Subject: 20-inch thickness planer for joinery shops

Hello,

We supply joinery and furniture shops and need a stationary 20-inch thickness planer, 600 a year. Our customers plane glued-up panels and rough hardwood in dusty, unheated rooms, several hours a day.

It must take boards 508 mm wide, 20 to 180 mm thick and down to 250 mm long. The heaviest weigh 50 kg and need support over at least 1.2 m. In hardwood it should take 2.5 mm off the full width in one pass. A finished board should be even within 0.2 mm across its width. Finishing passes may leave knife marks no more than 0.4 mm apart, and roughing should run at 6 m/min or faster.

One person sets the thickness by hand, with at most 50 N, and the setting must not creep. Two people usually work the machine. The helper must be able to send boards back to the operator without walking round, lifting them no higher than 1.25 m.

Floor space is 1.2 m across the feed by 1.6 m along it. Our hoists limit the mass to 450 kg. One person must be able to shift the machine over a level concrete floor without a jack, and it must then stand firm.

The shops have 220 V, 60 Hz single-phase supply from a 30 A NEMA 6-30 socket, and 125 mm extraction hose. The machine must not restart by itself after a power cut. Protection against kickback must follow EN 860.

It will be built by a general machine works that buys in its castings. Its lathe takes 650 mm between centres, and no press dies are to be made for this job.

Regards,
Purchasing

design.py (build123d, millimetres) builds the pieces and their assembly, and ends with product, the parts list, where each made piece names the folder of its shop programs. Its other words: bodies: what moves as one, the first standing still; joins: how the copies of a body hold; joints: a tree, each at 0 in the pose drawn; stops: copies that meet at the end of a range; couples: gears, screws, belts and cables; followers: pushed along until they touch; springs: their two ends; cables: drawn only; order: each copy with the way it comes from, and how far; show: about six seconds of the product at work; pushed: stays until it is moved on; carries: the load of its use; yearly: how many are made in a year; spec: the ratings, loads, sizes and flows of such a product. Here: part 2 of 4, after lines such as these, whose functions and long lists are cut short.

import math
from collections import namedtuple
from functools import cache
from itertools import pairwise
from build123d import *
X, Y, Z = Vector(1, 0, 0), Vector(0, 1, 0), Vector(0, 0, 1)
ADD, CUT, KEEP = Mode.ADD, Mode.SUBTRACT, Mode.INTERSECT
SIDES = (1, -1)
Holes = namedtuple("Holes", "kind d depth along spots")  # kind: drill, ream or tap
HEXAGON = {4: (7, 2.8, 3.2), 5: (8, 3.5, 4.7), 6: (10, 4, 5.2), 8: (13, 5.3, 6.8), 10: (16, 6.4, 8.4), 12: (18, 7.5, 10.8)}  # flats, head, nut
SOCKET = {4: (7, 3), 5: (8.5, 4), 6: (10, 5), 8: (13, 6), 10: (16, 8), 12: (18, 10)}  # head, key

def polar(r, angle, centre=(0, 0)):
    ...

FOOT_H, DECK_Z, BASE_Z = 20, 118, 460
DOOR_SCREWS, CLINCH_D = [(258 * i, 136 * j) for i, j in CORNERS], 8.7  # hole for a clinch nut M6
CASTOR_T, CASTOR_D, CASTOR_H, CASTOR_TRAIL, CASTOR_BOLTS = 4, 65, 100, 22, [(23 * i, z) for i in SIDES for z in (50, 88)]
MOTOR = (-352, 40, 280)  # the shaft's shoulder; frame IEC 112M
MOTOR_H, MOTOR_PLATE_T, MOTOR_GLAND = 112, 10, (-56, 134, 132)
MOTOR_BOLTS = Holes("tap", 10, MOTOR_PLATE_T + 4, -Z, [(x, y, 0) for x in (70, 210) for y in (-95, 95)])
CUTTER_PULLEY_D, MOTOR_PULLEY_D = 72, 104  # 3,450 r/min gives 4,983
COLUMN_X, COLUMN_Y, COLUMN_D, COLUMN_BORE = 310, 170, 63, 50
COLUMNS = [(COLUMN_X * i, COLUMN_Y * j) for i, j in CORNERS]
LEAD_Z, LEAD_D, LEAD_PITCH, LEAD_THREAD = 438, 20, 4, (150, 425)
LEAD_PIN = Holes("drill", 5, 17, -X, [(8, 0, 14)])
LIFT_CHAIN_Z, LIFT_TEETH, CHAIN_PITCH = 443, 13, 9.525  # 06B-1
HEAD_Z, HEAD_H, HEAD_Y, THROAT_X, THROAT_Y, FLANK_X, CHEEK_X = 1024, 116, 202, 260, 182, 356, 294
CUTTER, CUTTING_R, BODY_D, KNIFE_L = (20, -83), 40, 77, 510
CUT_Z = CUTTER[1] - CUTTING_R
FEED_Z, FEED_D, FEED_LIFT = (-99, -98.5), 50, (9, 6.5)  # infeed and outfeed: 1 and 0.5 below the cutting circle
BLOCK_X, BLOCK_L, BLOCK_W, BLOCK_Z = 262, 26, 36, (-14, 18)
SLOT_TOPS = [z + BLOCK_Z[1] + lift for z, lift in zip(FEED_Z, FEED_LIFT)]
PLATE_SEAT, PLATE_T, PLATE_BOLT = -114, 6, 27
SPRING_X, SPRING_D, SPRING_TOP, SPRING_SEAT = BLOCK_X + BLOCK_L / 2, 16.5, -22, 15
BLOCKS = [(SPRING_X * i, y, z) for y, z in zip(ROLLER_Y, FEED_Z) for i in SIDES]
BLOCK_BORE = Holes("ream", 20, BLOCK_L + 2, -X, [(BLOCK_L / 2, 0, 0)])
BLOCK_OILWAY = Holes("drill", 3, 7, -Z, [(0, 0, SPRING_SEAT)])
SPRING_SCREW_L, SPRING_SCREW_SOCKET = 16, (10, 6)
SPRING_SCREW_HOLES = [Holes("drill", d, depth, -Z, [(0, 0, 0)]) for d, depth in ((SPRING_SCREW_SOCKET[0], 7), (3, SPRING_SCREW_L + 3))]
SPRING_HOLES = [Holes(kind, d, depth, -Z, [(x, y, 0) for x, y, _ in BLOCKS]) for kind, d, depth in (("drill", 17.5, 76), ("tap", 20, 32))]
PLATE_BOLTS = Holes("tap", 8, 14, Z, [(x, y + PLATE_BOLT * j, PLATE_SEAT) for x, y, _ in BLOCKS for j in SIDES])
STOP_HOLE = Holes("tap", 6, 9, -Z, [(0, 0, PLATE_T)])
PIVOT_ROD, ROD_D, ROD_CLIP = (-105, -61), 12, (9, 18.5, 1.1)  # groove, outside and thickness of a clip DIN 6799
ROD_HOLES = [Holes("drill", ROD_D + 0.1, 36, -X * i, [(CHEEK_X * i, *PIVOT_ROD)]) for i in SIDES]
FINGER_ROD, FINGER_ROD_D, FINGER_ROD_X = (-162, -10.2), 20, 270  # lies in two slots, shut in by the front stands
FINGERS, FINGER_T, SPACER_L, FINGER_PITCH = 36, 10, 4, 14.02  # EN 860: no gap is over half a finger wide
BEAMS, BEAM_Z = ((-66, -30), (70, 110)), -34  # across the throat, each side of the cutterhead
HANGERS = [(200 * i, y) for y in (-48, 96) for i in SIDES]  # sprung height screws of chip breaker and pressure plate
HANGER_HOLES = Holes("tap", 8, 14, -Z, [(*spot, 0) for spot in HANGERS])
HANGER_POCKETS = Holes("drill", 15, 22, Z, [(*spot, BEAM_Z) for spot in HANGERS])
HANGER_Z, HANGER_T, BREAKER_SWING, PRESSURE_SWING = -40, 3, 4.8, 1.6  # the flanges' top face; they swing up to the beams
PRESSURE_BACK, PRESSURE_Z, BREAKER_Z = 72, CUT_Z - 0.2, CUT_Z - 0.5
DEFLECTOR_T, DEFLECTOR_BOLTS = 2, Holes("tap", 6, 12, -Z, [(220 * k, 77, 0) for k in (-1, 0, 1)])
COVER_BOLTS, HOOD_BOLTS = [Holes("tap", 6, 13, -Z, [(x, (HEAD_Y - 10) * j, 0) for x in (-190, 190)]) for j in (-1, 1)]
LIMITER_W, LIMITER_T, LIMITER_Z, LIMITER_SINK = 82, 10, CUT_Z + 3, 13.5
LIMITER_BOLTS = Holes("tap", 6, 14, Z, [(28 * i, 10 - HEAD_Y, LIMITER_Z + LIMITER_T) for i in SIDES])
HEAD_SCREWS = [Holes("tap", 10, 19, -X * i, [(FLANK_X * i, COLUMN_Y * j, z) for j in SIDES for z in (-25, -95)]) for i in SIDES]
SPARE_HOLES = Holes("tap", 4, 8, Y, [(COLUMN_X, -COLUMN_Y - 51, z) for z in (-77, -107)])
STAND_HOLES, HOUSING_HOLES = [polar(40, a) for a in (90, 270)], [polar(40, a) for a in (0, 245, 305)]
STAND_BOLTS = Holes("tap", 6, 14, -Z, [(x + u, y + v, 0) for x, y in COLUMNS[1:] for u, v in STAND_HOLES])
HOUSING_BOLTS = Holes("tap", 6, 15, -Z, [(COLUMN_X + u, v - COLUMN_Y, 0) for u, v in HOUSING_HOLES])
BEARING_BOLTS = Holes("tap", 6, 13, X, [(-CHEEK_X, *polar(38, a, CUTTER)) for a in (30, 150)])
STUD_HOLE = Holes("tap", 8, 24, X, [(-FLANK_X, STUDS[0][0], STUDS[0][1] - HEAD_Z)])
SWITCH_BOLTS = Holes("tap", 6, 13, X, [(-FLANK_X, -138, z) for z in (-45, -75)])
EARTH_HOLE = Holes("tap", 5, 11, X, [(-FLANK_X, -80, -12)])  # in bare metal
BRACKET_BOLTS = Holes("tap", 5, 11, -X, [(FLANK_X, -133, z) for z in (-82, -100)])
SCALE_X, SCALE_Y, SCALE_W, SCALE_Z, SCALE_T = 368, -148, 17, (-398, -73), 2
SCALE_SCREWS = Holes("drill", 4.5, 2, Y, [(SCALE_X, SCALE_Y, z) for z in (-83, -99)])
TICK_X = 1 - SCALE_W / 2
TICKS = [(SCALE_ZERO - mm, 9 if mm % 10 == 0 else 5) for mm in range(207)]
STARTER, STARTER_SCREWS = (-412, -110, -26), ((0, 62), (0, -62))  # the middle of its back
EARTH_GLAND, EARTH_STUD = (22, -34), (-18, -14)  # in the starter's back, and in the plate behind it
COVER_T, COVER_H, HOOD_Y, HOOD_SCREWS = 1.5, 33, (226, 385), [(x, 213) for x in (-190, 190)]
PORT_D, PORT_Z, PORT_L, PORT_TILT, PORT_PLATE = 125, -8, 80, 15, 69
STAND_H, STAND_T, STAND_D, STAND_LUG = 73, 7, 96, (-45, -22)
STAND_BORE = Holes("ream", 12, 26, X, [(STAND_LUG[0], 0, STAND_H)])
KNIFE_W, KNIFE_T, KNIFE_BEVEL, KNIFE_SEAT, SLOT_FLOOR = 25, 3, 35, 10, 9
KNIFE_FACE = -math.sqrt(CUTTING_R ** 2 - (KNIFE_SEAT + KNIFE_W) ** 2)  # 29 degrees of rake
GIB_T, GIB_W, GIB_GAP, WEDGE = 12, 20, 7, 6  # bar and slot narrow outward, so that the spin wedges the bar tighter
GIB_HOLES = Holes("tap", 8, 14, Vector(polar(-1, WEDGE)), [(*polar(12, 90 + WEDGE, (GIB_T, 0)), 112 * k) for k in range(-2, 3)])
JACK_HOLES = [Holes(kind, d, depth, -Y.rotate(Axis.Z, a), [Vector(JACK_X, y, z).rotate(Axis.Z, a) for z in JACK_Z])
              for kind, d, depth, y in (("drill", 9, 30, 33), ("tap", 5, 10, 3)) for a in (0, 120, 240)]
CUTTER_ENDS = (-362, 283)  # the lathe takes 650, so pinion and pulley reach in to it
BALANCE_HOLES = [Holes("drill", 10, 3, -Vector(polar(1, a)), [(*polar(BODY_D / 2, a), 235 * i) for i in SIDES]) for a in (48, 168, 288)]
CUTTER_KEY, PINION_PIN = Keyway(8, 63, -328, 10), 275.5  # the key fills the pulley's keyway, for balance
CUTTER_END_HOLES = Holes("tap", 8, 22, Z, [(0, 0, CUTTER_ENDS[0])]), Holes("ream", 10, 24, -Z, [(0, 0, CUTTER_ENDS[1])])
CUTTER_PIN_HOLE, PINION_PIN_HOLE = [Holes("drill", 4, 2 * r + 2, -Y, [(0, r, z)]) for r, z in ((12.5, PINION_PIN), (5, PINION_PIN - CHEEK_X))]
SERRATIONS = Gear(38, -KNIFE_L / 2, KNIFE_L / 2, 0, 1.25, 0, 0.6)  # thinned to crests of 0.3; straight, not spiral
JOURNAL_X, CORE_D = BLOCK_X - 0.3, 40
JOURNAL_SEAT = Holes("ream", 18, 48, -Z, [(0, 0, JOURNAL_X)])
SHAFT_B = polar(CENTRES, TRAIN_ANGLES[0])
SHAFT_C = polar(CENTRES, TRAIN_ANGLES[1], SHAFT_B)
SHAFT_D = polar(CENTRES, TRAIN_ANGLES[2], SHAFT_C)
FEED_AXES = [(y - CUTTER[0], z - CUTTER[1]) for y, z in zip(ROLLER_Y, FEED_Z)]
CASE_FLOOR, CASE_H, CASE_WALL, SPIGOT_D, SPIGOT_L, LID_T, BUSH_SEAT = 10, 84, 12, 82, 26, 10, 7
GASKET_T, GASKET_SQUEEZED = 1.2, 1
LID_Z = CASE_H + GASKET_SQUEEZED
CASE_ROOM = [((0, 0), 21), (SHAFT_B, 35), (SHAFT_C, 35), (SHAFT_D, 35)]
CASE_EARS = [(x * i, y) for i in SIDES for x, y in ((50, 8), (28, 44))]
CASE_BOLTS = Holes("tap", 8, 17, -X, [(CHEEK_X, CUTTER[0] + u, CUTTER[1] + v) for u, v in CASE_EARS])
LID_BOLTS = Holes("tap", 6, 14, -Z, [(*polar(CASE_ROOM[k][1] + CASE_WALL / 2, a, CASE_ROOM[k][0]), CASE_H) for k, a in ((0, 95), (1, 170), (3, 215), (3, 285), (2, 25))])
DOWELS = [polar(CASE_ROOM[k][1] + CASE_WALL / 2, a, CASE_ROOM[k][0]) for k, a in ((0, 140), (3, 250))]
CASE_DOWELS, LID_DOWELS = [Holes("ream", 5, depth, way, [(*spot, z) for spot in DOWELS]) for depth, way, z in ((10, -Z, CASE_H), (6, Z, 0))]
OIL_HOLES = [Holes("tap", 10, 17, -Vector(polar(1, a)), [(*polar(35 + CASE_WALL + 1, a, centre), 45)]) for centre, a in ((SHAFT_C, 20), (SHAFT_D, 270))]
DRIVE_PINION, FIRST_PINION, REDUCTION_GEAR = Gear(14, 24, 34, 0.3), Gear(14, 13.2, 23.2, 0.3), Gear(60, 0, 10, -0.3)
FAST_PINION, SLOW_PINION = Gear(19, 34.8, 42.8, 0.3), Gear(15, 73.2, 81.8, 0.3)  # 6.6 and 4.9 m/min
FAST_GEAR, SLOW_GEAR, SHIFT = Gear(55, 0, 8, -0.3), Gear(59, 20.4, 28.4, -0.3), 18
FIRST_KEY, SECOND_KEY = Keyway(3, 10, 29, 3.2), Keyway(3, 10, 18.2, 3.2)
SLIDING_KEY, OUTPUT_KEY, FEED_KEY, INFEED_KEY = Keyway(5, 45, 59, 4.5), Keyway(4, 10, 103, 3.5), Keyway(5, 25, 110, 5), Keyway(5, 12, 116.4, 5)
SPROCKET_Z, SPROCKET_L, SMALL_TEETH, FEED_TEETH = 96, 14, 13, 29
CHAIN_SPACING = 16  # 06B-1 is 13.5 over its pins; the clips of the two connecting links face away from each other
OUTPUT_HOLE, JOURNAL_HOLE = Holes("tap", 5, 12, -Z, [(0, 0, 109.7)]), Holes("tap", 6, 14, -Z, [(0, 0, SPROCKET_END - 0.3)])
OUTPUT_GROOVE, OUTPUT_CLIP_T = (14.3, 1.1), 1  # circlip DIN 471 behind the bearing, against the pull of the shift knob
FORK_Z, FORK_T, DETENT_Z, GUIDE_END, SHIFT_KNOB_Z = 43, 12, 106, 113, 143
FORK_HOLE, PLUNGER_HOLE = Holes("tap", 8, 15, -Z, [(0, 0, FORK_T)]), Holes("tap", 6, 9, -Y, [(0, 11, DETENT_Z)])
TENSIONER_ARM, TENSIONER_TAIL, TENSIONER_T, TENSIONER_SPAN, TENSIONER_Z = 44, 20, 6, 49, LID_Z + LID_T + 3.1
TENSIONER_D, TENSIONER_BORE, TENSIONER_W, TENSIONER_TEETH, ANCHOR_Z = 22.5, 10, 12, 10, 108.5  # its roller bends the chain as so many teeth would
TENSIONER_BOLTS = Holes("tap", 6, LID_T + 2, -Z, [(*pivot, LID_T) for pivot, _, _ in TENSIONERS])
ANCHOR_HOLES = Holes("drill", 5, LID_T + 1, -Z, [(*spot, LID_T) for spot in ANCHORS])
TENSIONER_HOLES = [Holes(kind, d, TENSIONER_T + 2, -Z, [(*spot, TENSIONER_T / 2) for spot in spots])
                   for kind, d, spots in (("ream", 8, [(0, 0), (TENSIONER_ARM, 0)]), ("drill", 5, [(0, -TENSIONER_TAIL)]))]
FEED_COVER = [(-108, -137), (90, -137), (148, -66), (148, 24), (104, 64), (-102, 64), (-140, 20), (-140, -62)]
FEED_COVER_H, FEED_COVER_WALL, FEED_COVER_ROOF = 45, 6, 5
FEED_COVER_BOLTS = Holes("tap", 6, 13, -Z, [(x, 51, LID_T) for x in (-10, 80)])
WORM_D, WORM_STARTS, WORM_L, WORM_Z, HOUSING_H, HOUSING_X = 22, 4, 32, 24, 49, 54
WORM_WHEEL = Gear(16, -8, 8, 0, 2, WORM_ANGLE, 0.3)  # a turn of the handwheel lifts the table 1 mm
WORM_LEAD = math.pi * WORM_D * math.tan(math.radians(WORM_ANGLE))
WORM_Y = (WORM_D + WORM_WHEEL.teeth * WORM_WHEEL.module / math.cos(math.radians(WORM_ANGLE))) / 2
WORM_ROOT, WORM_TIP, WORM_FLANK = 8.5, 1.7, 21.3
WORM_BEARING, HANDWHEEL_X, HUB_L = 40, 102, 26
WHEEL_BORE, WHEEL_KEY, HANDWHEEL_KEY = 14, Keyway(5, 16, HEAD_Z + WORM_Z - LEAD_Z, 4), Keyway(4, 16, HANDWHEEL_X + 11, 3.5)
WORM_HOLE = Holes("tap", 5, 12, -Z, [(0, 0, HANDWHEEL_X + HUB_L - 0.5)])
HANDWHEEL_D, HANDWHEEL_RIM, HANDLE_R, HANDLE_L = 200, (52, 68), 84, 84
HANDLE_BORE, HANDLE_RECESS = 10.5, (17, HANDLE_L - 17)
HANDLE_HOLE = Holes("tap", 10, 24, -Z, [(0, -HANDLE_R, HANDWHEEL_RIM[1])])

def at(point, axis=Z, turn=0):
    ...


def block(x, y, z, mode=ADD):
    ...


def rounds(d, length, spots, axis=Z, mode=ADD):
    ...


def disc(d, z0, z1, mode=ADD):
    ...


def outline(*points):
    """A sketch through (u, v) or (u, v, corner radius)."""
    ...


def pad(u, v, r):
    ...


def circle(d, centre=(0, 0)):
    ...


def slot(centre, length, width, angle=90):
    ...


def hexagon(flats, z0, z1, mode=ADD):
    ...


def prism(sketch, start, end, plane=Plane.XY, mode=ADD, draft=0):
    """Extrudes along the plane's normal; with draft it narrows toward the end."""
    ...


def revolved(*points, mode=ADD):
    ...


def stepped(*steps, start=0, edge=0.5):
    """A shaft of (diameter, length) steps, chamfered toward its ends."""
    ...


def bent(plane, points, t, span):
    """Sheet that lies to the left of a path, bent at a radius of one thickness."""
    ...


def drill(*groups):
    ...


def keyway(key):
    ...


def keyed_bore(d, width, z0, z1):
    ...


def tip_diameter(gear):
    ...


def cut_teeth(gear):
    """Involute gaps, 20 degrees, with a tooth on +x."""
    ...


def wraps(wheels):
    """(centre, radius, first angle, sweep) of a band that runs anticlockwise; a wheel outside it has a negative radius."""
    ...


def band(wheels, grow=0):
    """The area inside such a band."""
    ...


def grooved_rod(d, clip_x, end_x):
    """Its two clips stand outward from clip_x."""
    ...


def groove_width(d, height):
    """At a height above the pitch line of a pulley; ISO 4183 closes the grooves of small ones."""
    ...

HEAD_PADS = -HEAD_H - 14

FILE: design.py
def head_pattern():
    top = 3  # the parting
    with BuildPart() as p:
        with BuildSketch(mode=Mode.PRIVATE) as plan:
            Rectangle(2 * FLANK_X + 8, 2 * COLUMN_Y)
            Rectangle(2 * COLUMN_X, 2 * HEAD_Y)
            with Locations(*COLUMNS):
                Circle(52)
            fillet(plan.vertices().filter_by(lambda v: abs(abs(v.Y) - HEAD_Y) < 0.01), 10)
        prism(plan.sketch, top, -HEAD_H, draft=1)
        for i in SIDES:  # metal under the cutterhead's bearings
            prism(pad((i * 250, i * 305), (CUTTER[0] - 37, CUTTER[0] + 37), 3), -HEAD_H, HEAD_PADS, draft=2)
        prism(pad((-THROAT_X - 2.3, THROAT_X + 2.3), (-THROAT_Y - 2.3, THROAT_Y + 2.3), 6), HEAD_PADS, top, mode=CUT, draft=1)
        for y in BEAMS:
            prism(pad((-THROAT_X - 5, THROAT_X + 5), y, 2), top, BEAM_Z, draft=1)
        for i in SIDES:
            prism(pad((i * (CHEEK_X + 1.5), i * 380), (-127, 127), 5), HEAD_PADS, -24, mode=CUT, draft=1)
        for centre in COLUMNS:
            prism(circle(COLUMN_D - 4, centre), -HEAD_H, top, mode=CUT, draft=1)
    return p.part


HEAD_TOP_HOLES = COVER_BOLTS, HOOD_BOLTS, STAND_BOLTS, HOUSING_BOLTS, DEFLECTOR_BOLTS, HANGER_HOLES
HEAD_SIDE_HOLES = *ROD_HOLES, *HEAD_SCREWS, SPARE_HOLES, BEARING_BOLTS, STUD_HOLE, SWITCH_BOLTS, EARTH_HOLE, BRACKET_BOLTS, CASE_BOLTS
CHEEK = ((-125, 125), (-160, -26), 10.5)
ROD_FLOOR, LEFT_BEARING, LEFT_CLEARANCE = FINGER_ROD[1] - FINGER_ROD_D / 2, (62, 16), 50  # bearing 6206


def rod_slot(i):
    y, r = FINGER_ROD[0], FINGER_ROD_D / 2 + 0.1
    return pad((i * 248, i * (FINGER_ROD_X + 6.5)), (y - r, y + r), 7.2)


def plate_seat(x, y):
    return pad((x - 30, x + 30), (y - 38, y + 38), 7.2)


def limiter_seat():
    return pad((-LIMITER_W / 2 - 1, LIMITER_W / 2 + 1), (-HEAD_Y - 12, 12 - THROAT_Y), 8)


def block_slot(x, y):
    i = math.copysign(1, x)
    with BuildSketch() as sketch:
        add(pad((i * 245, i * (BLOCK_X + BLOCK_L + 0.1)), (y - BLOCK_W / 2, y + BLOCK_W / 2), 7.2))
        add(pad((x, i * 310), (y - 11, y + 11), 7.2))
    return sketch.sketch


def make_head():
    with BuildPart() as p:
        add(head_pattern())
        block((-FLANK_X, FLANK_X), (-300, 300), (-200, 0), KEEP)
        rounds(COLUMN_D, HEAD_H, COLUMNS, -Z, CUT)
        for i in SIDES:
            prism(pad(*CHEEK), i * CHEEK_X, i * 310, Plane.YZ, CUT)
            prism(rod_slot(i), 0, ROD_FLOOR, mode=CUT)
        rounds(SPIGOT_D, 60, [(CHEEK_X, *CUTTER)], -X, CUT)
        for d, depth in (LEFT_BEARING, (LEFT_CLEARANCE, 60)):
            rounds(d, depth, [(-CHEEK_X, *CUTTER)], X, CUT)
        for k, (x, y, _) in enumerate(BLOCKS):
            prism(block_slot(x, y), -HEAD_H, SLOT_TOPS[k // 2], mode=CUT)
            prism(plate_seat(x, y), -HEAD_H, PLATE_SEAT, mode=CUT)
        prism(limiter_seat(), -HEAD_H, LIMITER_Z + LIMITER_T, mode=CUT)
        drill(*SPRING_HOLES, HANGER_POCKETS, *HEAD_TOP_HOLES, *HEAD_SIDE_HOLES, PLATE_BOLTS, LIMITER_BOLTS)
    return p.part


LIMITER_HOLES = Holes("drill", 6.6, LIMITER_T + 1, Z, [(x, 0, 0) for x, _, _ in LIMITER_BOLTS.spots])


def make_limiter():
    with BuildPart() as p:
        block((-LIMITER_W / 2, LIMITER_W / 2), (-10, 10), (0, LIMITER_T))
        drill(LIMITER_HOLES)
        with Locations(*[at(spot, -Z) for spot in LIMITER_HOLES.spots]):
            CounterSinkHole(3.3, LIMITER_SINK / 2, LIMITER_T, 90)
    return p.part


CUTTER_PROFILE = [(27.98, -CHEEK_X - CUTTER_ENDS[0]), (30.01, 16), (36, 23), (BODY_D, KNIFE_L), (30, 13), (25.01, 15)]
GIB_TOE = Vector(KNIFE_FACE + GIB_T, SLOT_FLOOR).rotate(Axis.Z, -WEDGE)
SLOT_CUTS = [(0, (KNIFE_FACE - KNIFE_T, -4), SLOT_FLOOR), (WEDGE, (GIB_TOE.X - 9.5, GIB_TOE.X + GIB_GAP), GIB_TOE.Y + 1)]  # tilt, walls, floor


def slot_plan(walls):
    return pad(walls, (-KNIFE_L / 2 - 7.5, KNIFE_L / 2 + 7.5), 7.2)


def make_cutterhead():
    """Balanced in two planes to ISO 21940 G2.5, with bars, pulley and key on: the holes on the heavy side are drilled on, to 16 deep at most."""
    with BuildPart() as knife_slot:
        for tilt, walls, floor in SLOT_CUTS:
            prism(slot_plan(walls), -floor, -CUTTING_R, Plane.XZ.rotated((0, 0, tilt)))
    with BuildPart() as p:
        stepped(*CUTTER_PROFILE, start=CUTTER_ENDS[0])
        with PolarLocations(0, 3):
            add(knife_slot.part, mode=CUT)
        keyway(CUTTER_KEY)
        drill(*CUTTER_END_HOLES, CUTTER_PIN_HOLE, *JACK_HOLES, *BALANCE_HOLES)
    return p.part


def make_locking_bar():
    with BuildPart() as p:
        prism(outline((0, 0), (GIB_T, 0), (GIB_T - GIB_W * math.tan(math.radians(WEDGE)), GIB_W), (0, GIB_W)), -KNIFE_L / 2, KNIFE_L / 2)
        drill(GIB_HOLES)
    return p.part


def feed_roller(d):
    with BuildPart() as p:
        neck = JOURNAL_X - KNIFE_L / 2
        stepped((19.95, BLOCK_L + 2), (30, neck), (d, KNIFE_L), (30, neck), start=-JOURNAL_X - BLOCK_L - 2)
        drill(JOURNAL_SEAT)
    return p.part


def make_infeed_roller():
    with BuildPart() as p:
        add(feed_roller(FEED_D))
        cut_teeth(SERRATIONS)
    return p.part


def make_outfeed_core():
    return feed_roller(CORE_D)


def make_outfeed_cover():
    with BuildPart() as p:
        disc(FEED_D, 2 - KNIFE_L / 2, KNIFE_L / 2 - 2)
        disc(CORE_D, -KNIFE_L, KNIFE_L, CUT)
    return p.part


JOURNAL_SHOULDER, JOURNAL_PRESSED = JOURNAL_X - CHEEK_X, 45
JOURNAL_PROFILE = [(18.05, JOURNAL_PRESSED), (19.95, SPROCKET_Z - JOURNAL_SHOULDER), (15.98, JOURNAL_HOLE.spots[0][2] - SPROCKET_Z)]


def make_drive_journal():
    """Pressed into a feed roller, which would be too long for the lathe in one piece."""
    with BuildPart() as p:
        stepped(*JOURNAL_PROFILE, start=JOURNAL_SHOULDER - JOURNAL_PRESSED)
        keyway(FEED_KEY)
        drill(JOURNAL_HOLE)
    return p.part


def make_bushing_block():
    x, y = BLOCK_L / 2, BLOCK_W / 2 - 0.05
    with BuildPart() as p:
        prism(outline((-x, -y), (x, -y, 7.5), (x, y, 7.5), (-x, y)), *BLOCK_Z)
        disc(17.5, SPRING_SEAT, BLOCK_Z[1], CUT)
        drill(BLOCK_BORE, BLOCK_OILWAY)
    return p.part


def make_retaining_plate():
    with BuildPart() as p:
        prism(pad((-12, 12), (-36, 36), 4), 0, PLATE_T)
        rounds(9, PLATE_T, [(0, PLATE_BOLT * j) for j in SIDES], mode=CUT)
        drill(STOP_HOLE)
    return p.part


SPRING_L = SPRING_TOP - FEED_Z[0] - SPRING_SEAT
SPRING_WIRE, SPRING_COILS, SPRING_FREE = 3, 11, SPRING_L + 7

def make_roller_spring():
    return ring(SPRING_D - 2 * SPRING_WIRE, SPRING_D, SPRING_L)


def make_spring_screw():
    """Oil put in its socket runs down through the spring and the block to the journal."""
    with BuildPart() as p:
        stepped((20, SPRING_SCREW_L), start=-SPRING_SCREW_L, edge=1.5)
        drill(*SPRING_SCREW_HOLES)
        hexagon(SPRING_SCREW_SOCKET[0], -SPRING_SCREW_SOCKET[1], 0, CUT)
    return p.part


CLIP_X = CHEEK_X + 0.2


def make_rod():
    return grooved_rod(ROD_D, CLIP_X, CLIP_X + 5)


def make_finger_rod():
    with BuildPart() as p:
        disc(FINGER_ROD_D, -FINGER_ROD_X, FINGER_ROD_X)
    return p.part

def make_finger():
    """So long that it leans 18 degrees on a cut of 3 and 22 on one of 6, and wedges. With no board, its weight lays the heel on the throat's wall."""
    tip, heel = CUT_Z - 2.5 - FINGER_ROD[1], -THROAT_Y - 1.6 - FINGER_ROD[0]  # EN 860: the tip rests 2 or more below the cutting circle
    with BuildPart() as p:
        prism(outline((0, 0), (0, -66, 15), (heel, -82), (heel, -87), (4, tip), (16, -60, 30), (16, 0)), 0, FINGER_T)
        disc(36, 0, FINGER_T)
        disc(FINGER_ROD_D + 0.3, 0, FINGER_T, CUT)
    return p.part


def hanger_slots(spots):
    for x, y in spots:
        prism(slot((x, y + 1), 11.5, 9), HANGER_Z, HANGER_Z - HANGER_T, mode=CUT)


def make_chip_breaker():
    """Its toe presses on the board just ahead of the knives."""
    x, t, (y, z) = 255.5, HANGER_T, PIVOT_ROD
    toe = BREAKER_Z + t * math.sin(math.radians(45))
    with BuildPart() as p:
        bent(Plane.YZ, [(-16, toe), (-29, toe + 13), (-29, HANGER_Z), (y - 12, HANGER_Z)], t, (2 * t - x, x - 2 * t))
        bent(Plane.XZ, [(x, z - 12), (x, HANGER_Z), (-x, HANGER_Z), (-x, z - 12)], t, (42, 12 - y))
        prism(outline((y + 12, z - 12), (y + 28, z + 4), (-42, z + 4), (-42, z - 12)), -x, x, Plane.YZ, CUT)  # room for the infeed roller
        rounds(ROD_D + 0.2, 2 * x, [(-x, y, z)], X, CUT)
        hanger_slots(HANGERS[:2])
    return p.part


def pressure_blank():
    """It trails on two arms that arch over the cutterhead, so that the board's drag eases it. The toe is raised to lead the board in."""
    x, t, back, (y, z) = 259, HANGER_T, PRESSURE_BACK, PIVOT_ROD
    with BuildPart() as arms:
        bent(Plane.XY, [(x, y - 12), (x, back), (-x, back), (-x, y - 12)], t, (-85, -20))
        prism(outline((back, -60), (back, -47), (63, -47, 2), (58, -20, 15), (-15, -20, 15), (-30, -42, 10), (y - 12, z + 13, 10), (y - 12, z - 12, 10),
                      (y + 12, z - 12, 10), (y + 28, -60, 10)), -x, x, Plane.YZ, KEEP)
        rounds(2 * CUTTING_R + 6, 2 * x, [(-x, *CUTTER)], X, CUT)
        rounds(ROD_D + 0.2, 2 * x, [(-x, y, z)], X, CUT)
    with BuildPart() as p:
        bent(Plane.YZ, [(50, PRESSURE_Z + 2), (back, PRESSURE_Z - 1.4), (back, HANGER_Z - t), (BEAMS[1][1] - 1, HANGER_Z - t)], t, (2 * t - x, x - 2 * t))
        add(arms.part)
        hanger_slots(HANGERS[2:])
    return p.part


def make_pressure_plate():
    """A flat land is ground along its sole."""
    with BuildPart() as p:
        add(pressure_blank())
        split(bisect_by=Plane.XY.offset(PRESSURE_Z))
    return p.part


HANGER_L = BEAM_Z + HANGER_POCKETS.depth + 0.3 - HANGER_Z
HANGER_D, HANGER_WIRE, HANGER_COILS, HANGER_FREE = 14, 1.6, 5, HANGER_L + 8  # 56 N each


def make_hanger_spring():
    return ring(HANGER_D - 2 * HANGER_WIRE, HANGER_D, HANGER_L)


def make_chip_deflector():
    """Of plastic, so that a touch doesn't harm the knives."""
    with BuildPart() as p:
        bent(Plane.YZ, [(30, -40.5), (BEAMS[1][0] - 2, 0), (BEAMS[1][0] + 16, 0)], DEFLECTOR_T, (-254, 254))
        rounds(6.6, DEFLECTOR_T, DEFLECTOR_BOLTS.spots, mode=CUT)
    return p.part


def make_top_cover():
    t, under = COVER_T, COVER_H - COVER_T
    with BuildPart() as p:
        bent(Plane.YZ, [(-HEAD_Y, 0), (-182, 0), (-172, under), (222, under)], t, (t - THROAT_X, THROAT_X - t))
        bent(Plane.XZ, [(-THROAT_X, 0), (-THROAT_X, under), (THROAT_X, under), (THROAT_X, 0)], t, (-222, 169))
        rounds(6.6, t, COVER_BOLTS.spots + [(*spot, under) for spot in HOOD_SCREWS], mode=CUT)
    return p.part


HOOD_X, HOOD_MOUTH = 256, (COVER_T, COVER_H - 2 * COVER_T)


def hood_panel(lip, mouth, port):
    """The underside runs from a level lip to the port's plate."""
    slope = Vector(0, HOOD_Y[1] - HOOD_Y[0], port - mouth)
    face, end = Plane((0, HOOD_Y[0], mouth), X, X.cross(slope)), slope.length + 3
    far = face.from_local_coords((0, end))
    with BuildPart() as p:
        bent(Plane.YZ, [(lip, mouth), (HOOD_Y[0], mouth), (far.Y, far.Z)], COVER_T, (-HOOD_X - 3, HOOD_X + 3))
        for i in SIDES:
            prism(outline((i * (HOOD_X + 3), 4), (i * (HOOD_X + 3), end), (i * (PORT_PLATE + 2), end)), -1, 3, face, CUT)
    return p.part


def make_hood_top():
    with BuildPart() as p:
        add(hood_panel(HEAD_Y + 2, HOOD_MOUTH[1], PORT_Z + PORT_PLATE))
        rounds(CLINCH_D, COVER_T, [(*spot, HOOD_MOUTH[1]) for spot in HOOD_SCREWS], mode=CUT)
    return p.part


def make_hood_bottom():
    with BuildPart() as p:
        add(hood_panel(BEAMS[1][1] - 5, HOOD_MOUTH[0] - COVER_T, PORT_Z - PORT_PLATE - 1.7))
        rounds(6.6, 4, HOOD_BOLTS.spots, mode=CUT)
    return p.part


def make_hood_wall():
    low, high = PORT_Z - PORT_PLATE + 0.4, PORT_Z + PORT_PLATE - 0.2
    with BuildPart() as p:
        bent(Plane.XY, [(-HOOD_X, HOOD_Y[0]), (-PORT_PLATE, HOOD_Y[1]), (PORT_PLATE, HOOD_Y[1]), (HOOD_X, HOOD_Y[0])], COVER_T, (low, high))
        for i in SIDES:
            run = Vector(i * (HOOD_X - PORT_PLATE), HOOD_Y[0] - HOOD_Y[1])
            face = Plane((i * PORT_PLATE, HOOD_Y[1], 0), run, run.cross(Z))
            for port, mouth in ((low, HOOD_MOUTH[0] + 0.1), (high, HOOD_MOUTH[1])):
                prism(outline((1, port), (run.length, port), (run.length, mouth)), -2, 2, face, CUT)
        rounds(PORT_D - 5, COVER_T, [(0, HOOD_Y[1], PORT_Z)], Y, CUT)
    return p.part


def make_dust_port():
    with BuildPart() as p:
        add(Pos(0, 0, -PORT_L) * ring(PORT_D - 2 * COVER_T, PORT_D, 2 * PORT_L))
        split(bisect_by=Plane.XY.rotated((-PORT_TILT, 0, 0)))
    return p.part


def roller_post():
    with BuildPart() as p:
        prism(outline((-18, -2), (18, -2), (14.5, STAND_H + 15, 14), (-14.5, STAND_H + 15, 14)), *STAND_LUG, Plane.YZ)
        prism(outline((STAND_LUG[0], -2), (STAND_LUG[1], -2), (STAND_LUG[1] - 3, 90), (STAND_LUG[0] + 1.6, 90)), -20, 20, Plane.XZ, KEEP)
    return p.part


def stand_pattern():
    with BuildPart() as p:
        prism(circle(STAND_D), -2, STAND_T, draft=2)
        add(roller_post())
    return p.part


STAND_CLEARANCE = Holes("drill", 6.6, STAND_T + 1, Z, [(*spot, 0) for spot in STAND_HOLES])


def make_roller_stand():
    with BuildPart() as p:
        add(stand_pattern())
        split(bisect_by=Plane.XY)
        drill(STAND_BORE, STAND_CLEARANCE)
    return p.part


def make_switch_plate():
    x, y, z = STARTER
    with BuildPart() as p:
        bent(Plane.XY, [(-FLANK_X, -150), (-FLANK_X, y + 3), (x - 46, y + 3)], 3, (z - 74, z + 84))
        block((-FLANK_X - 3, -FLANK_X), (-150, y - 3), (0, z + 84), CUT)
        rounds(6.6, 3, SWITCH_BOLTS.spots, -X, CUT)
        for d, spots in ((5.5, STARTER_SCREWS), (20, [EARTH_GLAND]), (5, [EARTH_STUD])):
            rounds(d, 3, [(x + u, y, z + v) for u, v in spots], Y, CUT)
    return p.part


def make_scale_bracket():
    with BuildPart() as p:
        bent(Plane.XY, [(FLANK_X, -125), (FLANK_X, SCALE_Y), (SCALE_X + 9, SCALE_Y)], 2, (-109, SCALE_Z[1]))
        rounds(5.5, 2, BRACKET_BOLTS.spots, X, CUT)
        rounds(SCALE_SCREWS.d, 2, SCALE_SCREWS.spots, Y, CUT)
    return p.part


def make_scale():
    with BuildPart() as p:
        block((-SCALE_W / 2, SCALE_W / 2), SCALE_Z, (0, SCALE_T))
        for _, _, z in SCALE_SCREWS.spots:  # slots, to set it to a planed board
            prism(slot((0, z), 8.5, SCALE_SCREWS.d), 0, SCALE_T, mode=CUT)
        for length in (5, 9):
            with Locations(*[(TICK_X, z, SCALE_T) for z, tick in TICKS if tick == length]):
                Box(length, 0.2, 0.3, align=(Align.MIN, Align.CENTER, Align.MAX), mode=CUT)
    return p.part


# ---- Worm drive

def housing_pattern():
    with BuildPart() as p:
        prism(circle(STAND_D), -2, HOUSING_H, draft=1)
        prism(pad((-24, HOUSING_X + 2.5), (WORM_Y - 23, WORM_Y + 23), 4), -2, HOUSING_H - 1, draft=1)
        add(roller_post())
    return p.part


WHEEL_ROOM = (42, WORM_Z + WORM_WHEEL.z1 + 0.5)
HOUSING_JOURNAL = Holes("ream", WHEEL_BORE, 8.5, Z, [(0, 0, WHEEL_ROOM[1])])
HOUSING_CLEARANCE = Holes("drill", 6.6, HOUSING_H + 1, Z, [(*spot, 0) for spot in HOUSING_HOLES])
WORM_ROOM = (27, -WORM_L / 2 - 1)
WORM_JOURNAL = Holes("ream", 10, 10, -X, [(WORM_ROOM[1], WORM_Y, WORM_Z)])
WORM_SEAT_D, CIRCLIP_GROOVE = 32, (33.7, 1.3, WORM_BEARING + 10)  # bearing 6201
HOUSING_SEAT = HOUSING_H - 7


def make_worm_housing():
    with BuildPart() as p:
        add(housing_pattern())
        block((-60, HOUSING_X), (-60, 60), (0, 100), KEEP)
        disc(WHEEL_ROOM[0], 0, WHEEL_ROOM[1], CUT)
        for d, length, x in ((WORM_ROOM[0], 80, WORM_ROOM[1]), (WORM_SEAT_D, 20, WORM_BEARING), CIRCLIP_GROOVE):
            rounds(d, length, [(x, WORM_Y, WORM_Z)], X, CUT)
        rounds(11, 8, [(*spot, HOUSING_SEAT) for spot in HOUSING_HOLES], mode=CUT)
        drill(HOUSING_JOURNAL, HOUSING_CLEARANCE, WORM_JOURNAL, STAND_BORE)
    return p.part


def worm_blank():
    with BuildPart() as p:
        stepped((9.96, 10), (WORM_D + 4, WORM_L), (16, WORM_BEARING - WORM_L / 2), (12.01, 10), (11.98, HANDWHEEL_X + HUB_L - WORM_BEARING - 10.5), start=-WORM_L / 2 - 10)
        drill(WORM_HOLE)
    return p.part


def make_worm():
    top = WORM_D / 2 + 2.3
    mouth = WORM_TIP / 2 + (top - WORM_ROOT) * math.tan(math.radians(WORM_FLANK))
    with BuildPart() as turn:
        with BuildLine() as path:
            Helix(WORM_LEAD, WORM_LEAD, WORM_ROOT)
        with BuildSketch(Plane.XZ):
            add(outline((WORM_ROOT, -WORM_TIP / 2), (top, -mouth), (top, mouth), (WORM_ROOT, WORM_TIP / 2)))
        sweep(path=path.line, is_frenet=True)
    with BuildPart() as p:
        add(worm_blank())
        for start in range(WORM_STARTS):
            for k in (-1, 0):
                add(Pos(0, 0, k * WORM_LEAD) * Rot(0, 0, start * 360 / WORM_STARTS) * turn.part, mode=CUT)
        keyway(HANDWHEEL_KEY)
    return p.part


def gear_wheel(gear, bore, key):
    with BuildPart() as p:
        disc(tip_diameter(gear), gear.z0, gear.z1)
        cut_teeth(gear)
        keyed_bore(bore, key, gear.z0, gear.z1)
    return p.part


def make_worm_wheel():
    return gear_wheel(WORM_WHEEL, WHEEL_BORE, WHEEL_KEY.width)


def make_collar():
    with BuildPart() as p:
        stepped((17, 3), (23, HANDWHEEL_X - WORM_BEARING - 13))
        disc(12.2, 0, HANDWHEEL_X, CUT)
    return p.part


def handwheel_pattern():
    r, (back, front) = HANDWHEEL_D / 2 + 2, HANDWHEEL_RIM
    with BuildPart() as p:
        revolved((0, -2), (19, -2), (20, 14, 4), (r - 16, back, 4), (r - 0.5, back), (r, front + 2), (0, front + 2))
    return p.part


def handwheel_dish():
    r, (back, front) = HANDWHEEL_D / 2 - 10, HANDWHEEL_RIM
    with BuildPart() as p:
        revolved((0, HUB_L + 2), (19, HUB_L + 2), (20, 22, 2), (r - 1, back + 9, 4), (r, front + 2), (0, front + 2))
        rounds(26, front, [(0, -HANDLE_R, 2)], mode=CUT)
    return p.part


def make_handwheel():
    r, (back, front) = HANDWHEEL_D / 2, HANDWHEEL_RIM
    with BuildPart() as p:
        add(handwheel_pattern())
        add(handwheel_dish(), mode=CUT)
        revolved((0, 0), (r, 0), (r, front, 5), (24, front), (24, HUB_L), (0, HUB_L), mode=KEEP)
        keyed_bore(12, 4, 0, HUB_L)
        drill(HANDLE_HOLE)
    return p.part


def make_handle():
    with BuildPart() as p:
        revolved((0, 0), (9, 0), (14.5, HANDLE_L, 4), (0, HANDLE_L))
        disc(HANDLE_BORE, 0, HANDLE_L, CUT)
        disc(*HANDLE_RECESS, HANDLE_L, CUT)
    return p.part


# ---- Gearbox

CASE_HULL = [CASE_ROOM[k] for k in (0, 1, 3, 2)]


def gearbox_pattern():
    """Parted 2 below the flange's seat."""
    with BuildPart() as p:
        prism(band(CASE_HULL, CASE_WALL + 1.5), -2, CASE_H + 2, draft=1)
        prism(band([(CASE_EARS[k], 9) for k in (0, 1, 3, 2)]), -2, CASE_FLOOR, draft=2)
        for end in (-SPIGOT_L - 2, CASE_FLOOR):
            prism(circle(SPIGOT_D + 4), -2, end, draft=1)
        prism(band(CASE_HULL), CASE_H + 2, CASE_FLOOR, mode=CUT, draft=1)
    return p.part


RIGHT_BEARING, OUTPUT_BEARING, PINION_CLEARANCE, OUTPUT_CLEARANCE, BUSH_D = (52, -10), (31.98, 9), 24, 27, 12  # bearings 6205, which floats, and 6002
CASE_CLEARANCE = Holes("drill", 9, CASE_FLOOR + 1, Z, [(*spot, 0) for spot in CASE_EARS])


def make_gearbox():
    with BuildPart() as p:
        add(gearbox_pattern())
        block((-100, 100), (-150, 100), (0, CASE_H), KEEP)
        disc(SPIGOT_D - 0.05, -SPIGOT_L, 0)
        disc(RIGHT_BEARING[0], -SPIGOT_L, RIGHT_BEARING[1], CUT)
        disc(PINION_CLEARANCE, -SPIGOT_L, CASE_FLOOR, CUT)
        rounds(BUSH_D, BUSH_SEAT, [(*spot, CASE_FLOOR) for spot in (SHAFT_B, SHAFT_C, SHAFT_D)], -Z, CUT)
        drill(CASE_CLEARANCE, LID_BOLTS, CASE_DOWELS, *OIL_HOLES)
    return p.part


def make_gasket():
    with BuildPart() as p:
        prism(band(CASE_HULL, CASE_WALL + 1), 0, GASKET_T)
        prism(band(CASE_HULL, -1), 0, GASKET_T, mode=CUT)
        rounds(6.4, GASKET_T, [spot[:2] for spot in LID_BOLTS.spots], mode=CUT)
        rounds(5.4, GASKET_T, DOWELS, mode=CUT)
    return p.part


def cover_outline():
    return outline(*[(*corner, 18) for corner in FEED_COVER])


def lid_blank():
    with BuildPart() as p:
        prism(cover_outline(), 0, LID_T)
        for (x, y), lift in zip(FEED_AXES, FEED_LIFT):
            prism(slot((x, y + lift / 2), lift + 24, 23), 0, LID_T, mode=CUT)
    return p.part


LID_CLEARANCE = Holes("drill", 6.6, LID_T + 1, Z, [(x, y, 0) for x, y, _ in LID_BOLTS.spots])
GUIDE_SEAT = Holes("ream", 16, LID_T + 2, Z, [(0, 0, 0)])


def make_gearbox_lid():
    with BuildPart() as p:
        add(lid_blank())
        rounds(BUSH_D, BUSH_SEAT, [SHAFT_B, SHAFT_C], mode=CUT)
        for d, depth in (OUTPUT_BEARING, (OUTPUT_CLEARANCE, LID_T)):
            rounds(d, depth, [SHAFT_D], mode=CUT)
        drill(LID_CLEARANCE, LID_DOWELS, GUIDE_SEAT, FEED_COVER_BOLTS, TENSIONER_BOLTS, ANCHOR_HOLES)
    return p.part


def feed_cover_pattern():
    """z from the lid; parted 4 below the outer face."""
    h, wall = FEED_COVER_H, FEED_COVER_WALL
    with BuildPart() as p:
        prism(cover_outline(), h - 4, -2, draft=1)
        prism(cover_outline(), h - 4, h, draft=35)
        with BuildSketch(mode=Mode.PRIVATE) as room:
            add(cover_outline())
            offset(amount=-wall)
            with Locations(*[(x, y + 10) for x, y, _ in FEED_COVER_BOLTS.spots]):
                SlotCenterToCenter(20, 16, rotation=90, mode=CUT)
        prism(room.sketch, -2, h - FEED_COVER_ROOF, mode=CUT, draft=1)
    return p.part


FEED_COVER_HOLES = [Holes("drill", 6.6, FEED_COVER_H + 1, Z, [(x, y, 0) for x, y, _ in FEED_COVER_BOLTS.spots]),
                    Holes("drill", 14, FEED_COVER_ROOF + 1, Z, [(0, 0, FEED_COVER_H - FEED_COVER_ROOF)])]


def make_feed_cover():
    with BuildPart() as p:
        add(feed_cover_pattern())
        split(bisect_by=Plane.XY)
        drill(*FEED_COVER_HOLES)
    return p.part


PINION_SHOULDER = CUTTER_ENDS[1] - CHEEK_X
PINION_START = PINION_SHOULDER - 22
PINION_PROFILE = [(9.98, PINION_SHOULDER - PINION_START), (12, DRIVE_PINION.z0 - PINION_SHOULDER), (tip_diameter(DRIVE_PINION), 10)]

def make_drive_pinion():
    """Slides in up to its shoulder and is turned until the pin goes through; the bearing then covers the pin."""
    with BuildPart() as p:
        stepped(*PINION_PROFILE, start=PINION_START)
        cut_teeth(DRIVE_PINION)
        drill(PINION_PIN_HOLE)
    return p.part


JOURNAL, GEAR_SEAT, SHAFT_START, SHAFT_END, SLIDING_D = (7.97, 9.7), (10.03, 10), 3.5, 91.5, 14.94
FIRST_PROFILE = [JOURNAL, (tip_diameter(FIRST_PINION), 10), (11.8, 0.8), GEAR_SEAT, (9.8, SHAFT_END - JOURNAL[1] - FIRST_KEY.middle - 5), JOURNAL]
SECOND_PROFILE = [JOURNAL, GEAR_SEAT, (11.5, FAST_PINION.z0 - SECOND_KEY.middle - 5), (tip_diameter(FAST_PINION), 8), (11.5, SLOW_PINION.z0 - FAST_PINION.z1),
                  (tip_diameter(SLOW_PINION), SLOW_PINION.z1 - SLOW_PINION.z0), JOURNAL]

def make_first_shaft():
    with BuildPart() as p:
        stepped(*FIRST_PROFILE, start=SHAFT_START)
        cut_teeth(FIRST_PINION)
        keyway(FIRST_KEY)
    return p.part


def make_second_shaft():
    with BuildPart() as p:
        stepped(*SECOND_PROFILE, start=SHAFT_START)
        cut_teeth(FAST_PINION)
        cut_teeth(SLOW_PINION)
        keyway(SECOND_KEY)
    return p.part


def make_output_shaft():
    with BuildPart() as p:
        stepped(JOURNAL, (11.5, 11.8), (17, FAST_PINION.z0 - 25), (SLIDING_D, LID_Z - OUTPUT_GROOVE[1] - FAST_PINION.z0), OUTPUT_GROOVE,
                (15, SPROCKET_Z - LID_Z), (11.98, SPROCKET_L - 0.3), start=SHAFT_START)
        keyway(SLIDING_KEY)
        keyway(OUTPUT_KEY)
        drill(OUTPUT_HOLE)
    return p.part


def make_reduction_gear():
    return gear_wheel(REDUCTION_GEAR, 10, 3)


def make_sliding_gear():
    with BuildPart() as p:
        stepped((tip_diameter(FAST_GEAR), 8), (28, SLOW_GEAR.z0 - FAST_GEAR.z1), (tip_diameter(SLOW_GEAR), 8))
        cut_teeth(FAST_GEAR)
        cut_teeth(SLOW_GEAR)
        keyed_bore(15, 5, 0, SLOW_GEAR.z1)
    return p.part


def make_shift_fork():
    x, y = SHAFT_D
    with BuildPart() as p:
        prism(outline((10, 10, 9), (-12, 10, 9), (-26, -35, 20), (x - 25, y - 23, 15), (x + 5, y - 23, 3), (x + 5, y + 23, 3), (-10, y + 23, 5), (-10, -20, 8), (10, -10, 8)), 0, FORK_T)
        prism(slot((x + 10, y), 48.6, 28.6, 0), 0, FORK_T, mode=CUT)
        drill(FORK_HOLE)
    return p.part


DETENTS = [DETENT_Z - SHIFT * k / 2 for k in range(3)]  # fast, neutral, slow
SHIFT_D, DETENT_R, DETENT_DEPTH, BALL_R = 9.92, 2, 0.8, 1.75


def make_shift_rod():
    shoulder = FORK_Z + FORK_T
    with BuildPart() as p:
        stepped((8, FORK_T - 3), (6.2, 3), (SHIFT_D, SHIFT_KNOB_Z - shoulder), (4.5, 2), (6, 8), start=FORK_Z)
        with Locations(*[(0, 0, z) for z in DETENTS]):
            Torus(SHIFT_D / 2 - DETENT_DEPTH + DETENT_R, DETENT_R, mode=CUT)
    return p.part


def make_shift_guide():
    start = FORK_Z + FORK_T + SHIFT
    with BuildPart() as p:
        stepped((15.6, LID_Z - start), (16.05, LID_T), (22, GUIDE_END - LID_Z - LID_T), start=start)
        disc(10, start, GUIDE_END, CUT)
        drill(PLUNGER_HOLE)
    return p.part


def tensioner_blank():
    with BuildPart() as p:
        for end, r in (((TENSIONER_ARM, 0), 8), ((0, -TENSIONER_TAIL), 6)):
            prism(band([((0, 0), 9), (end, r)]), -TENSIONER_T / 2, TENSIONER_T / 2)
    return p.part


def make_tensioner_arm():
    with BuildPart() as p:
        add(tensioner_blank())
        drill(*TENSIONER_HOLES)
    return p.part


def tensioner_stud(length):
    with BuildPart() as p:
        stepped((8.04, TENSIONER_T), (TENSIONER_BORE - 0.2, length + 0.4), (14, 1.5), start=-TENSIONER_T)
    return p.part


def make_short_stud():
    return tensioner_stud(TENSIONER_W)


def make_long_stud():
    return tensioner_stud(TENSIONER_W + CHAIN_SPACING)


def make_tensioner_roller():
    return ring(TENSIONER_BORE, TENSIONER_D, TENSIONER_W)


TENSION_D, TENSION_WIRE, TENSION_COILS, TENSION_FREE, TENSION_L = 10, 1.2, 14, 32, TENSIONER_SPAN - 5


def make_tensioner_spring():
    """Its hooks lie in the necks of two pins."""
    return ring(TENSION_D - 2 * TENSION_WIRE, TENSION_D, TENSION_L)


# ---- Bought parts

def ring(bore, outside, width, edge=0):
    with BuildPart() as p:
        disc(outside, 0, width)
        disc(bore, 0, width, CUT)
        if edge:
            chamfer(p.edges().filter_by(GeomType.CIRCLE), edge)
    return p.part


def shank(d, length):
    revolved((0, 0), (d / 2, 0), (d / 2, 0.6 - length), (d / 2 - 0.6, -length), (0, -length))


@cache
def make_screw(kind, d, length):
    with BuildPart() as p:
        shank(d, length)
        if kind in ("ISO4014", "ISO4017"):
            hexagon(HEXAGON[d][0], 0, HEXAGON[d][1])
        elif kind == "ISO4762":
            disc(SOCKET[d][0], 0, d)
            hexagon(SOCKET[d][1], 0.45 * d, d, CUT)
        elif kind == "ISO7380":
            revolved((0, 0), (0.9 * d, 0), (0.9 * d, 0.55 * d, 0.45 * d), (0, 0.55 * d))
            hexagon(SOCKET[d][1] - 1, 0.2 * d, d, CUT)
        elif kind == "ISO10642":
            revolved((0, 0), (1.12 * d, 0), (0, -1.12 * d))
            hexagon(SOCKET[d][1] - 1, -0.4 * d, 0, CUT)
        else:
            hexagon(d / 2, -0.39 * length, 0, CUT)
    return p.part


@cache
def make_nut(kind, d):
    flats, _, height = HEXAGON[d]
    with BuildPart() as p:
        hexagon(flats, 0, d / 2 if kind == "ISO4035" else height)
        if kind == "ISO7040":
            disc(flats - 1, height, height + 0.3 * d)
        if kind == "DIN1587":
            revolved((0, 0), (6.15, 0), (6.15, 16, 6), (0, 16))
        disc(d, 0, 1.2 * d if kind == "DIN1587" else 2 * d, CUT)
    return p.part


def make_clinch_nut():
    with BuildPart() as p:
        disc(11, 0, 4)
        disc(CLINCH_D, -0.9, 0)
        disc(6, -0.9, 4, CUT)
    return p.part


def make_clinch_stud():
    with BuildPart() as p:
        disc(5, 0, 15)
    return p.part


def bearing_rings(bore, outside, width):
    race = bore + 0.32 * (outside - bore)
    return ring(bore, race, width, 0.3), ring(race + 0.1, outside, width, 0.3)


def make_key(key):
    with BuildPart() as p:
        prism(slot((0, key.middle), key.length, key.width), key.floor, key.floor + min(key.width, 7), Plane.YZ)
    return p.part


def make_knife():
    with BuildPart() as p:
        heel = KNIFE_W - KNIFE_T / math.tan(math.radians(KNIFE_BEVEL))
        prism(outline((0, 0), (KNIFE_W, 0), (heel, KNIFE_T), (0, KNIFE_T)), -KNIFE_L / 2, KNIFE_L / 2, Plane.YZ)
    return p.part


def make_e_clip(groove, outside, t):
    with BuildPart() as p:
        add(ring(groove, outside, t))
        block((0, outside), (-0.42 * groove, 0.42 * groove), (0, t), CUT)
    return p.part


def make_ring_terminal():
    with BuildPart() as p:
        prism(pad((-4.25, 9), (-4.25, 4.25), 4), 0, 1.7)
        rounds(4.8, 9, [(6.75, 0, 2.4)], X)
        rounds(3.1, 7, [(8.75, 0, 2.4)], X, CUT)
        disc(5.3, 0, 1.7, CUT)
    return p.part


def make_circlip():
    with BuildPart() as p:
        add(ring(27.5, CIRCLIP_GROOVE[0], 1.2))
        block((-3.3, 3.3), (-20, 0), (0, 1.2), CUT)
    return p.part


def make_output_circlip():
    with BuildPart() as p:
        add(ring(OUTPUT_GROOVE[0], 18.7, OUTPUT_CLIP_T))
        block((-1.65, 1.65), (-10, 0), (0, OUTPUT_CLIP_T), CUT)
    return p.part


def pitch_radius(teeth):
    return CHAIN_PITCH / 2 / math.sin(math.pi / teeth)


def sprocket(teeth, bore, hub, key=0):
    """The teeth are centred on z = 0, with a gap on +x; the hub points to +z."""
    r = pitch_radius(teeth)
    with BuildPart() as p:
        with BuildSketch(Plane.XY.offset(-2.65)):
            Circle(r + 2)
            with PolarLocations(r, teeth):
                Circle(3.25, mode=CUT)
                Polygon((-1.2, -3), (3, -4.7), (3, 4.7), (-1.2, 3), align=None, mode=CUT)
        extrude(amount=5.3)
        disc(28, 0, hub - 2.65)
        keyed_bore(bore, key, -3, hub) if key else disc(bore, -3, hub, CUT)
    return p.part


def make_lift_sprocket():
    with BuildPart() as p:
        add(sprocket(LIFT_TEETH, 15, 19))
        rounds(5, 30, [(-15, 0, LEAD_Z + LEAD_PIN.spots[0][2] - LIFT_CHAIN_Z)], X, CUT)
    return p.part


def make_idler():
    with BuildPart() as p:
        add(sprocket(LIFT_TEETH, 10.05, 11.4))
        add(Pos(0, 0, -6.75) * ring(10.05, 20, 6))
    return p.part


def chain(*sprockets):
    """Round (centre, teeth, angle of a gap); an idler on its back has negative teeth."""
    wheels = [(centre, pitch_radius(teeth)) for centre, teeth, _ in sprockets]
    arcs, rollers = wraps(wheels), []
    for (centre, r, first, sweep), (_, teeth, gap), following in zip(arcs, sprockets, arcs[1:] + arcs[:1]):
        seats = [gap + 360 * k / teeth + 180 * (r < 0) for k in range(abs(teeth))]
        rollers += [polar(r, a, centre) for a in seats if (a - first) % math.copysign(360, r) / sweep <= 1]
        a, b = Vector(polar(r, first + sweep, centre)), Vector(polar(following[1], following[2], following[0]))
        links = round((b - a).length / CHAIN_PITCH)
        run = [a + (b - a) * (k / links) for k in range(links)]
        rollers += [q for q in run if all((q - Vector(c)).length > abs(s) + 5.3 for c, s in wheels)]
    with BuildPart() as p:
        for z in (-5.4, 2.86):
            prism(band(wheels, 4.1), z, z + 2.54)
            prism(band(wheels, -4.1), z, z + 2.54, mode=CUT)
        rounds(6.35, 5.72, [Vector(q) - Z * 2.86 for q in rollers])
    return p.part


def make_v_belt():
    wheels = [(MOTOR[1:], MOTOR_PULLEY_D / 2), ((CUTTER[0], HEAD_Z + CUTTER[1]), CUTTER_PULLEY_D / 2)]
    centre, r, first, _ = wraps(wheels)[0]
    with BuildPart() as p:
        with BuildSketch(Plane(polar(r, first, centre), polar(1, first), polar(1, first + 90))):
            add(outline(*[(h, s * groove_width(MOTOR_PULLEY_D, h) / 2) for h, s in ((1.8, -1), (1.8, 1), (-6.2, 1), (-6.2, -1))]))
        sweep(path=band(wheels).wire())
    return p.part


def make_motor():
    """The shaft points to -z from its shoulder; the feet lie on -y."""
    with BuildPart() as p:
        stepped((88, 10), (204, 21), (194, 213), (220, 88), start=1, edge=3)
        with BuildSketch(Plane.XY.offset(32)):
            with PolarLocations(100, 36):
                Rectangle(20, 4)
        extrude(amount=212)
        for i in SIDES:
            block((i * 57, i * 112), (-MOTOR_H, 14 - MOTOR_H), (52, 228))
            block((i * 57, i * 75), (-MOTOR_H, -55), (52, 228))
        block((-56, 56), (88, 164), (76, 188))  # terminal box
        rounds(24, 16, [MOTOR_GLAND], -X)
        rounds(12, 14, [(y, -MOTOR_H, x) for x, y, _ in MOTOR_BOLTS.spots], Y, CUT)
        disc(35.1, 0, 300, CUT)
    return p.part


def make_motor_shaft():
    with BuildPart() as p:
        stepped((28, 59.5), (35, 299.9), start=-59.5)
        block((0, 17), (-4, 4), (-55, -5))
        disc(10, -60, -35, CUT)
    return p.part


def make_starter():
    """Its back lies on z = 0, and it stands out toward +z."""
    with BuildPart() as p:
        prism(outline((-76, 0), (82, 0), (82, 45), (78, 45), (78, 100), (70, 135, 4), (-76, 135, 4)), -46, 46, Plane.YZ)
        block((-5, 5), (68, 82), (30, 135), CUT)
        block((18, 40), (-80, -76), (122, 132))  # the cover's catch and its screw
        rounds(9, 3, [(-36, 58, 135)], -Z, CUT)
        rounds(7, 2.5, [(-36, 58, 132)])
        rounds(24, 16, [(22, -76, 55)], -Y)  # cord grips
        rounds(24, 16, [(22, -76, 20)], -Y)
        rounds(16, 14, [EARTH_GLAND], -Z)
        rounds(5, 12, STARTER_SCREWS, mode=CUT)
    return p.part


def make_stop_button():
    with BuildPart() as p:
        revolved((0, 0), (10, 0), (10, 8), (18, 8), (18, 18, 7), (0, 18))
    return p.part


def make_plug():
    with BuildPart() as p:
        revolved((0, 0), (8, 0), (24, 30), (24, 62, 3), (0, 62))
        for i in SIDES:
            block((6 * i, 17 * i), (-7, -5), (62, 82))
        rounds(6, 24, [(0, 11, 62)])
    return p.part


def make_foot():
    with BuildPart() as p:
        revolved((0, 0), (18, 0, 3), (21, FOOT_H), (6, FOOT_H), (6, FOOT_H + 16), (0, FOOT_H + 16))
    return p.part


def wheel(d, width, bore):
    with BuildPart() as p:
        revolved((bore / 2, -width / 2), (d / 2, -width / 2, 5), (d / 2, width / 2, 5), (bore / 2, width / 2))
    return p.part


def make_castor_stem():
    with BuildPart() as p:
        stepped((14, 12), (52, 12), (12, 15), start=-24)
    return p.part


def make_castor_fork():
    axle = CASTOR_D / 2 - CASTOR_H
    with BuildPart() as p:
        bent(Plane.XZ, [(35, axle - 14), (35, -24), (-35, -24), (-35, axle - 14)], 4, (-40, 24))
        prism(outline((-24, -24), (24, -24), (CASTOR_TRAIL + 14, axle - 14, 12), (CASTOR_TRAIL - 12, axle - 14, 12)), -35, 35, Plane.YZ, KEEP)
        disc(48, -24, -12)
        disc(14.1, -24, -12, CUT)
        rounds(10, 76, [(-38, CASTOR_TRAIL, axle)], X)
        for i in SIDES:
            rounds(16, 9, [(22.2 * i, CASTOR_TRAIL, axle)], X * i)
    return p.part


def folds(inner, outer, count, length):
    return [((outer if k % 2 else inner) / 2, k * length / count / 2) for k in range(2 * count + 1)]
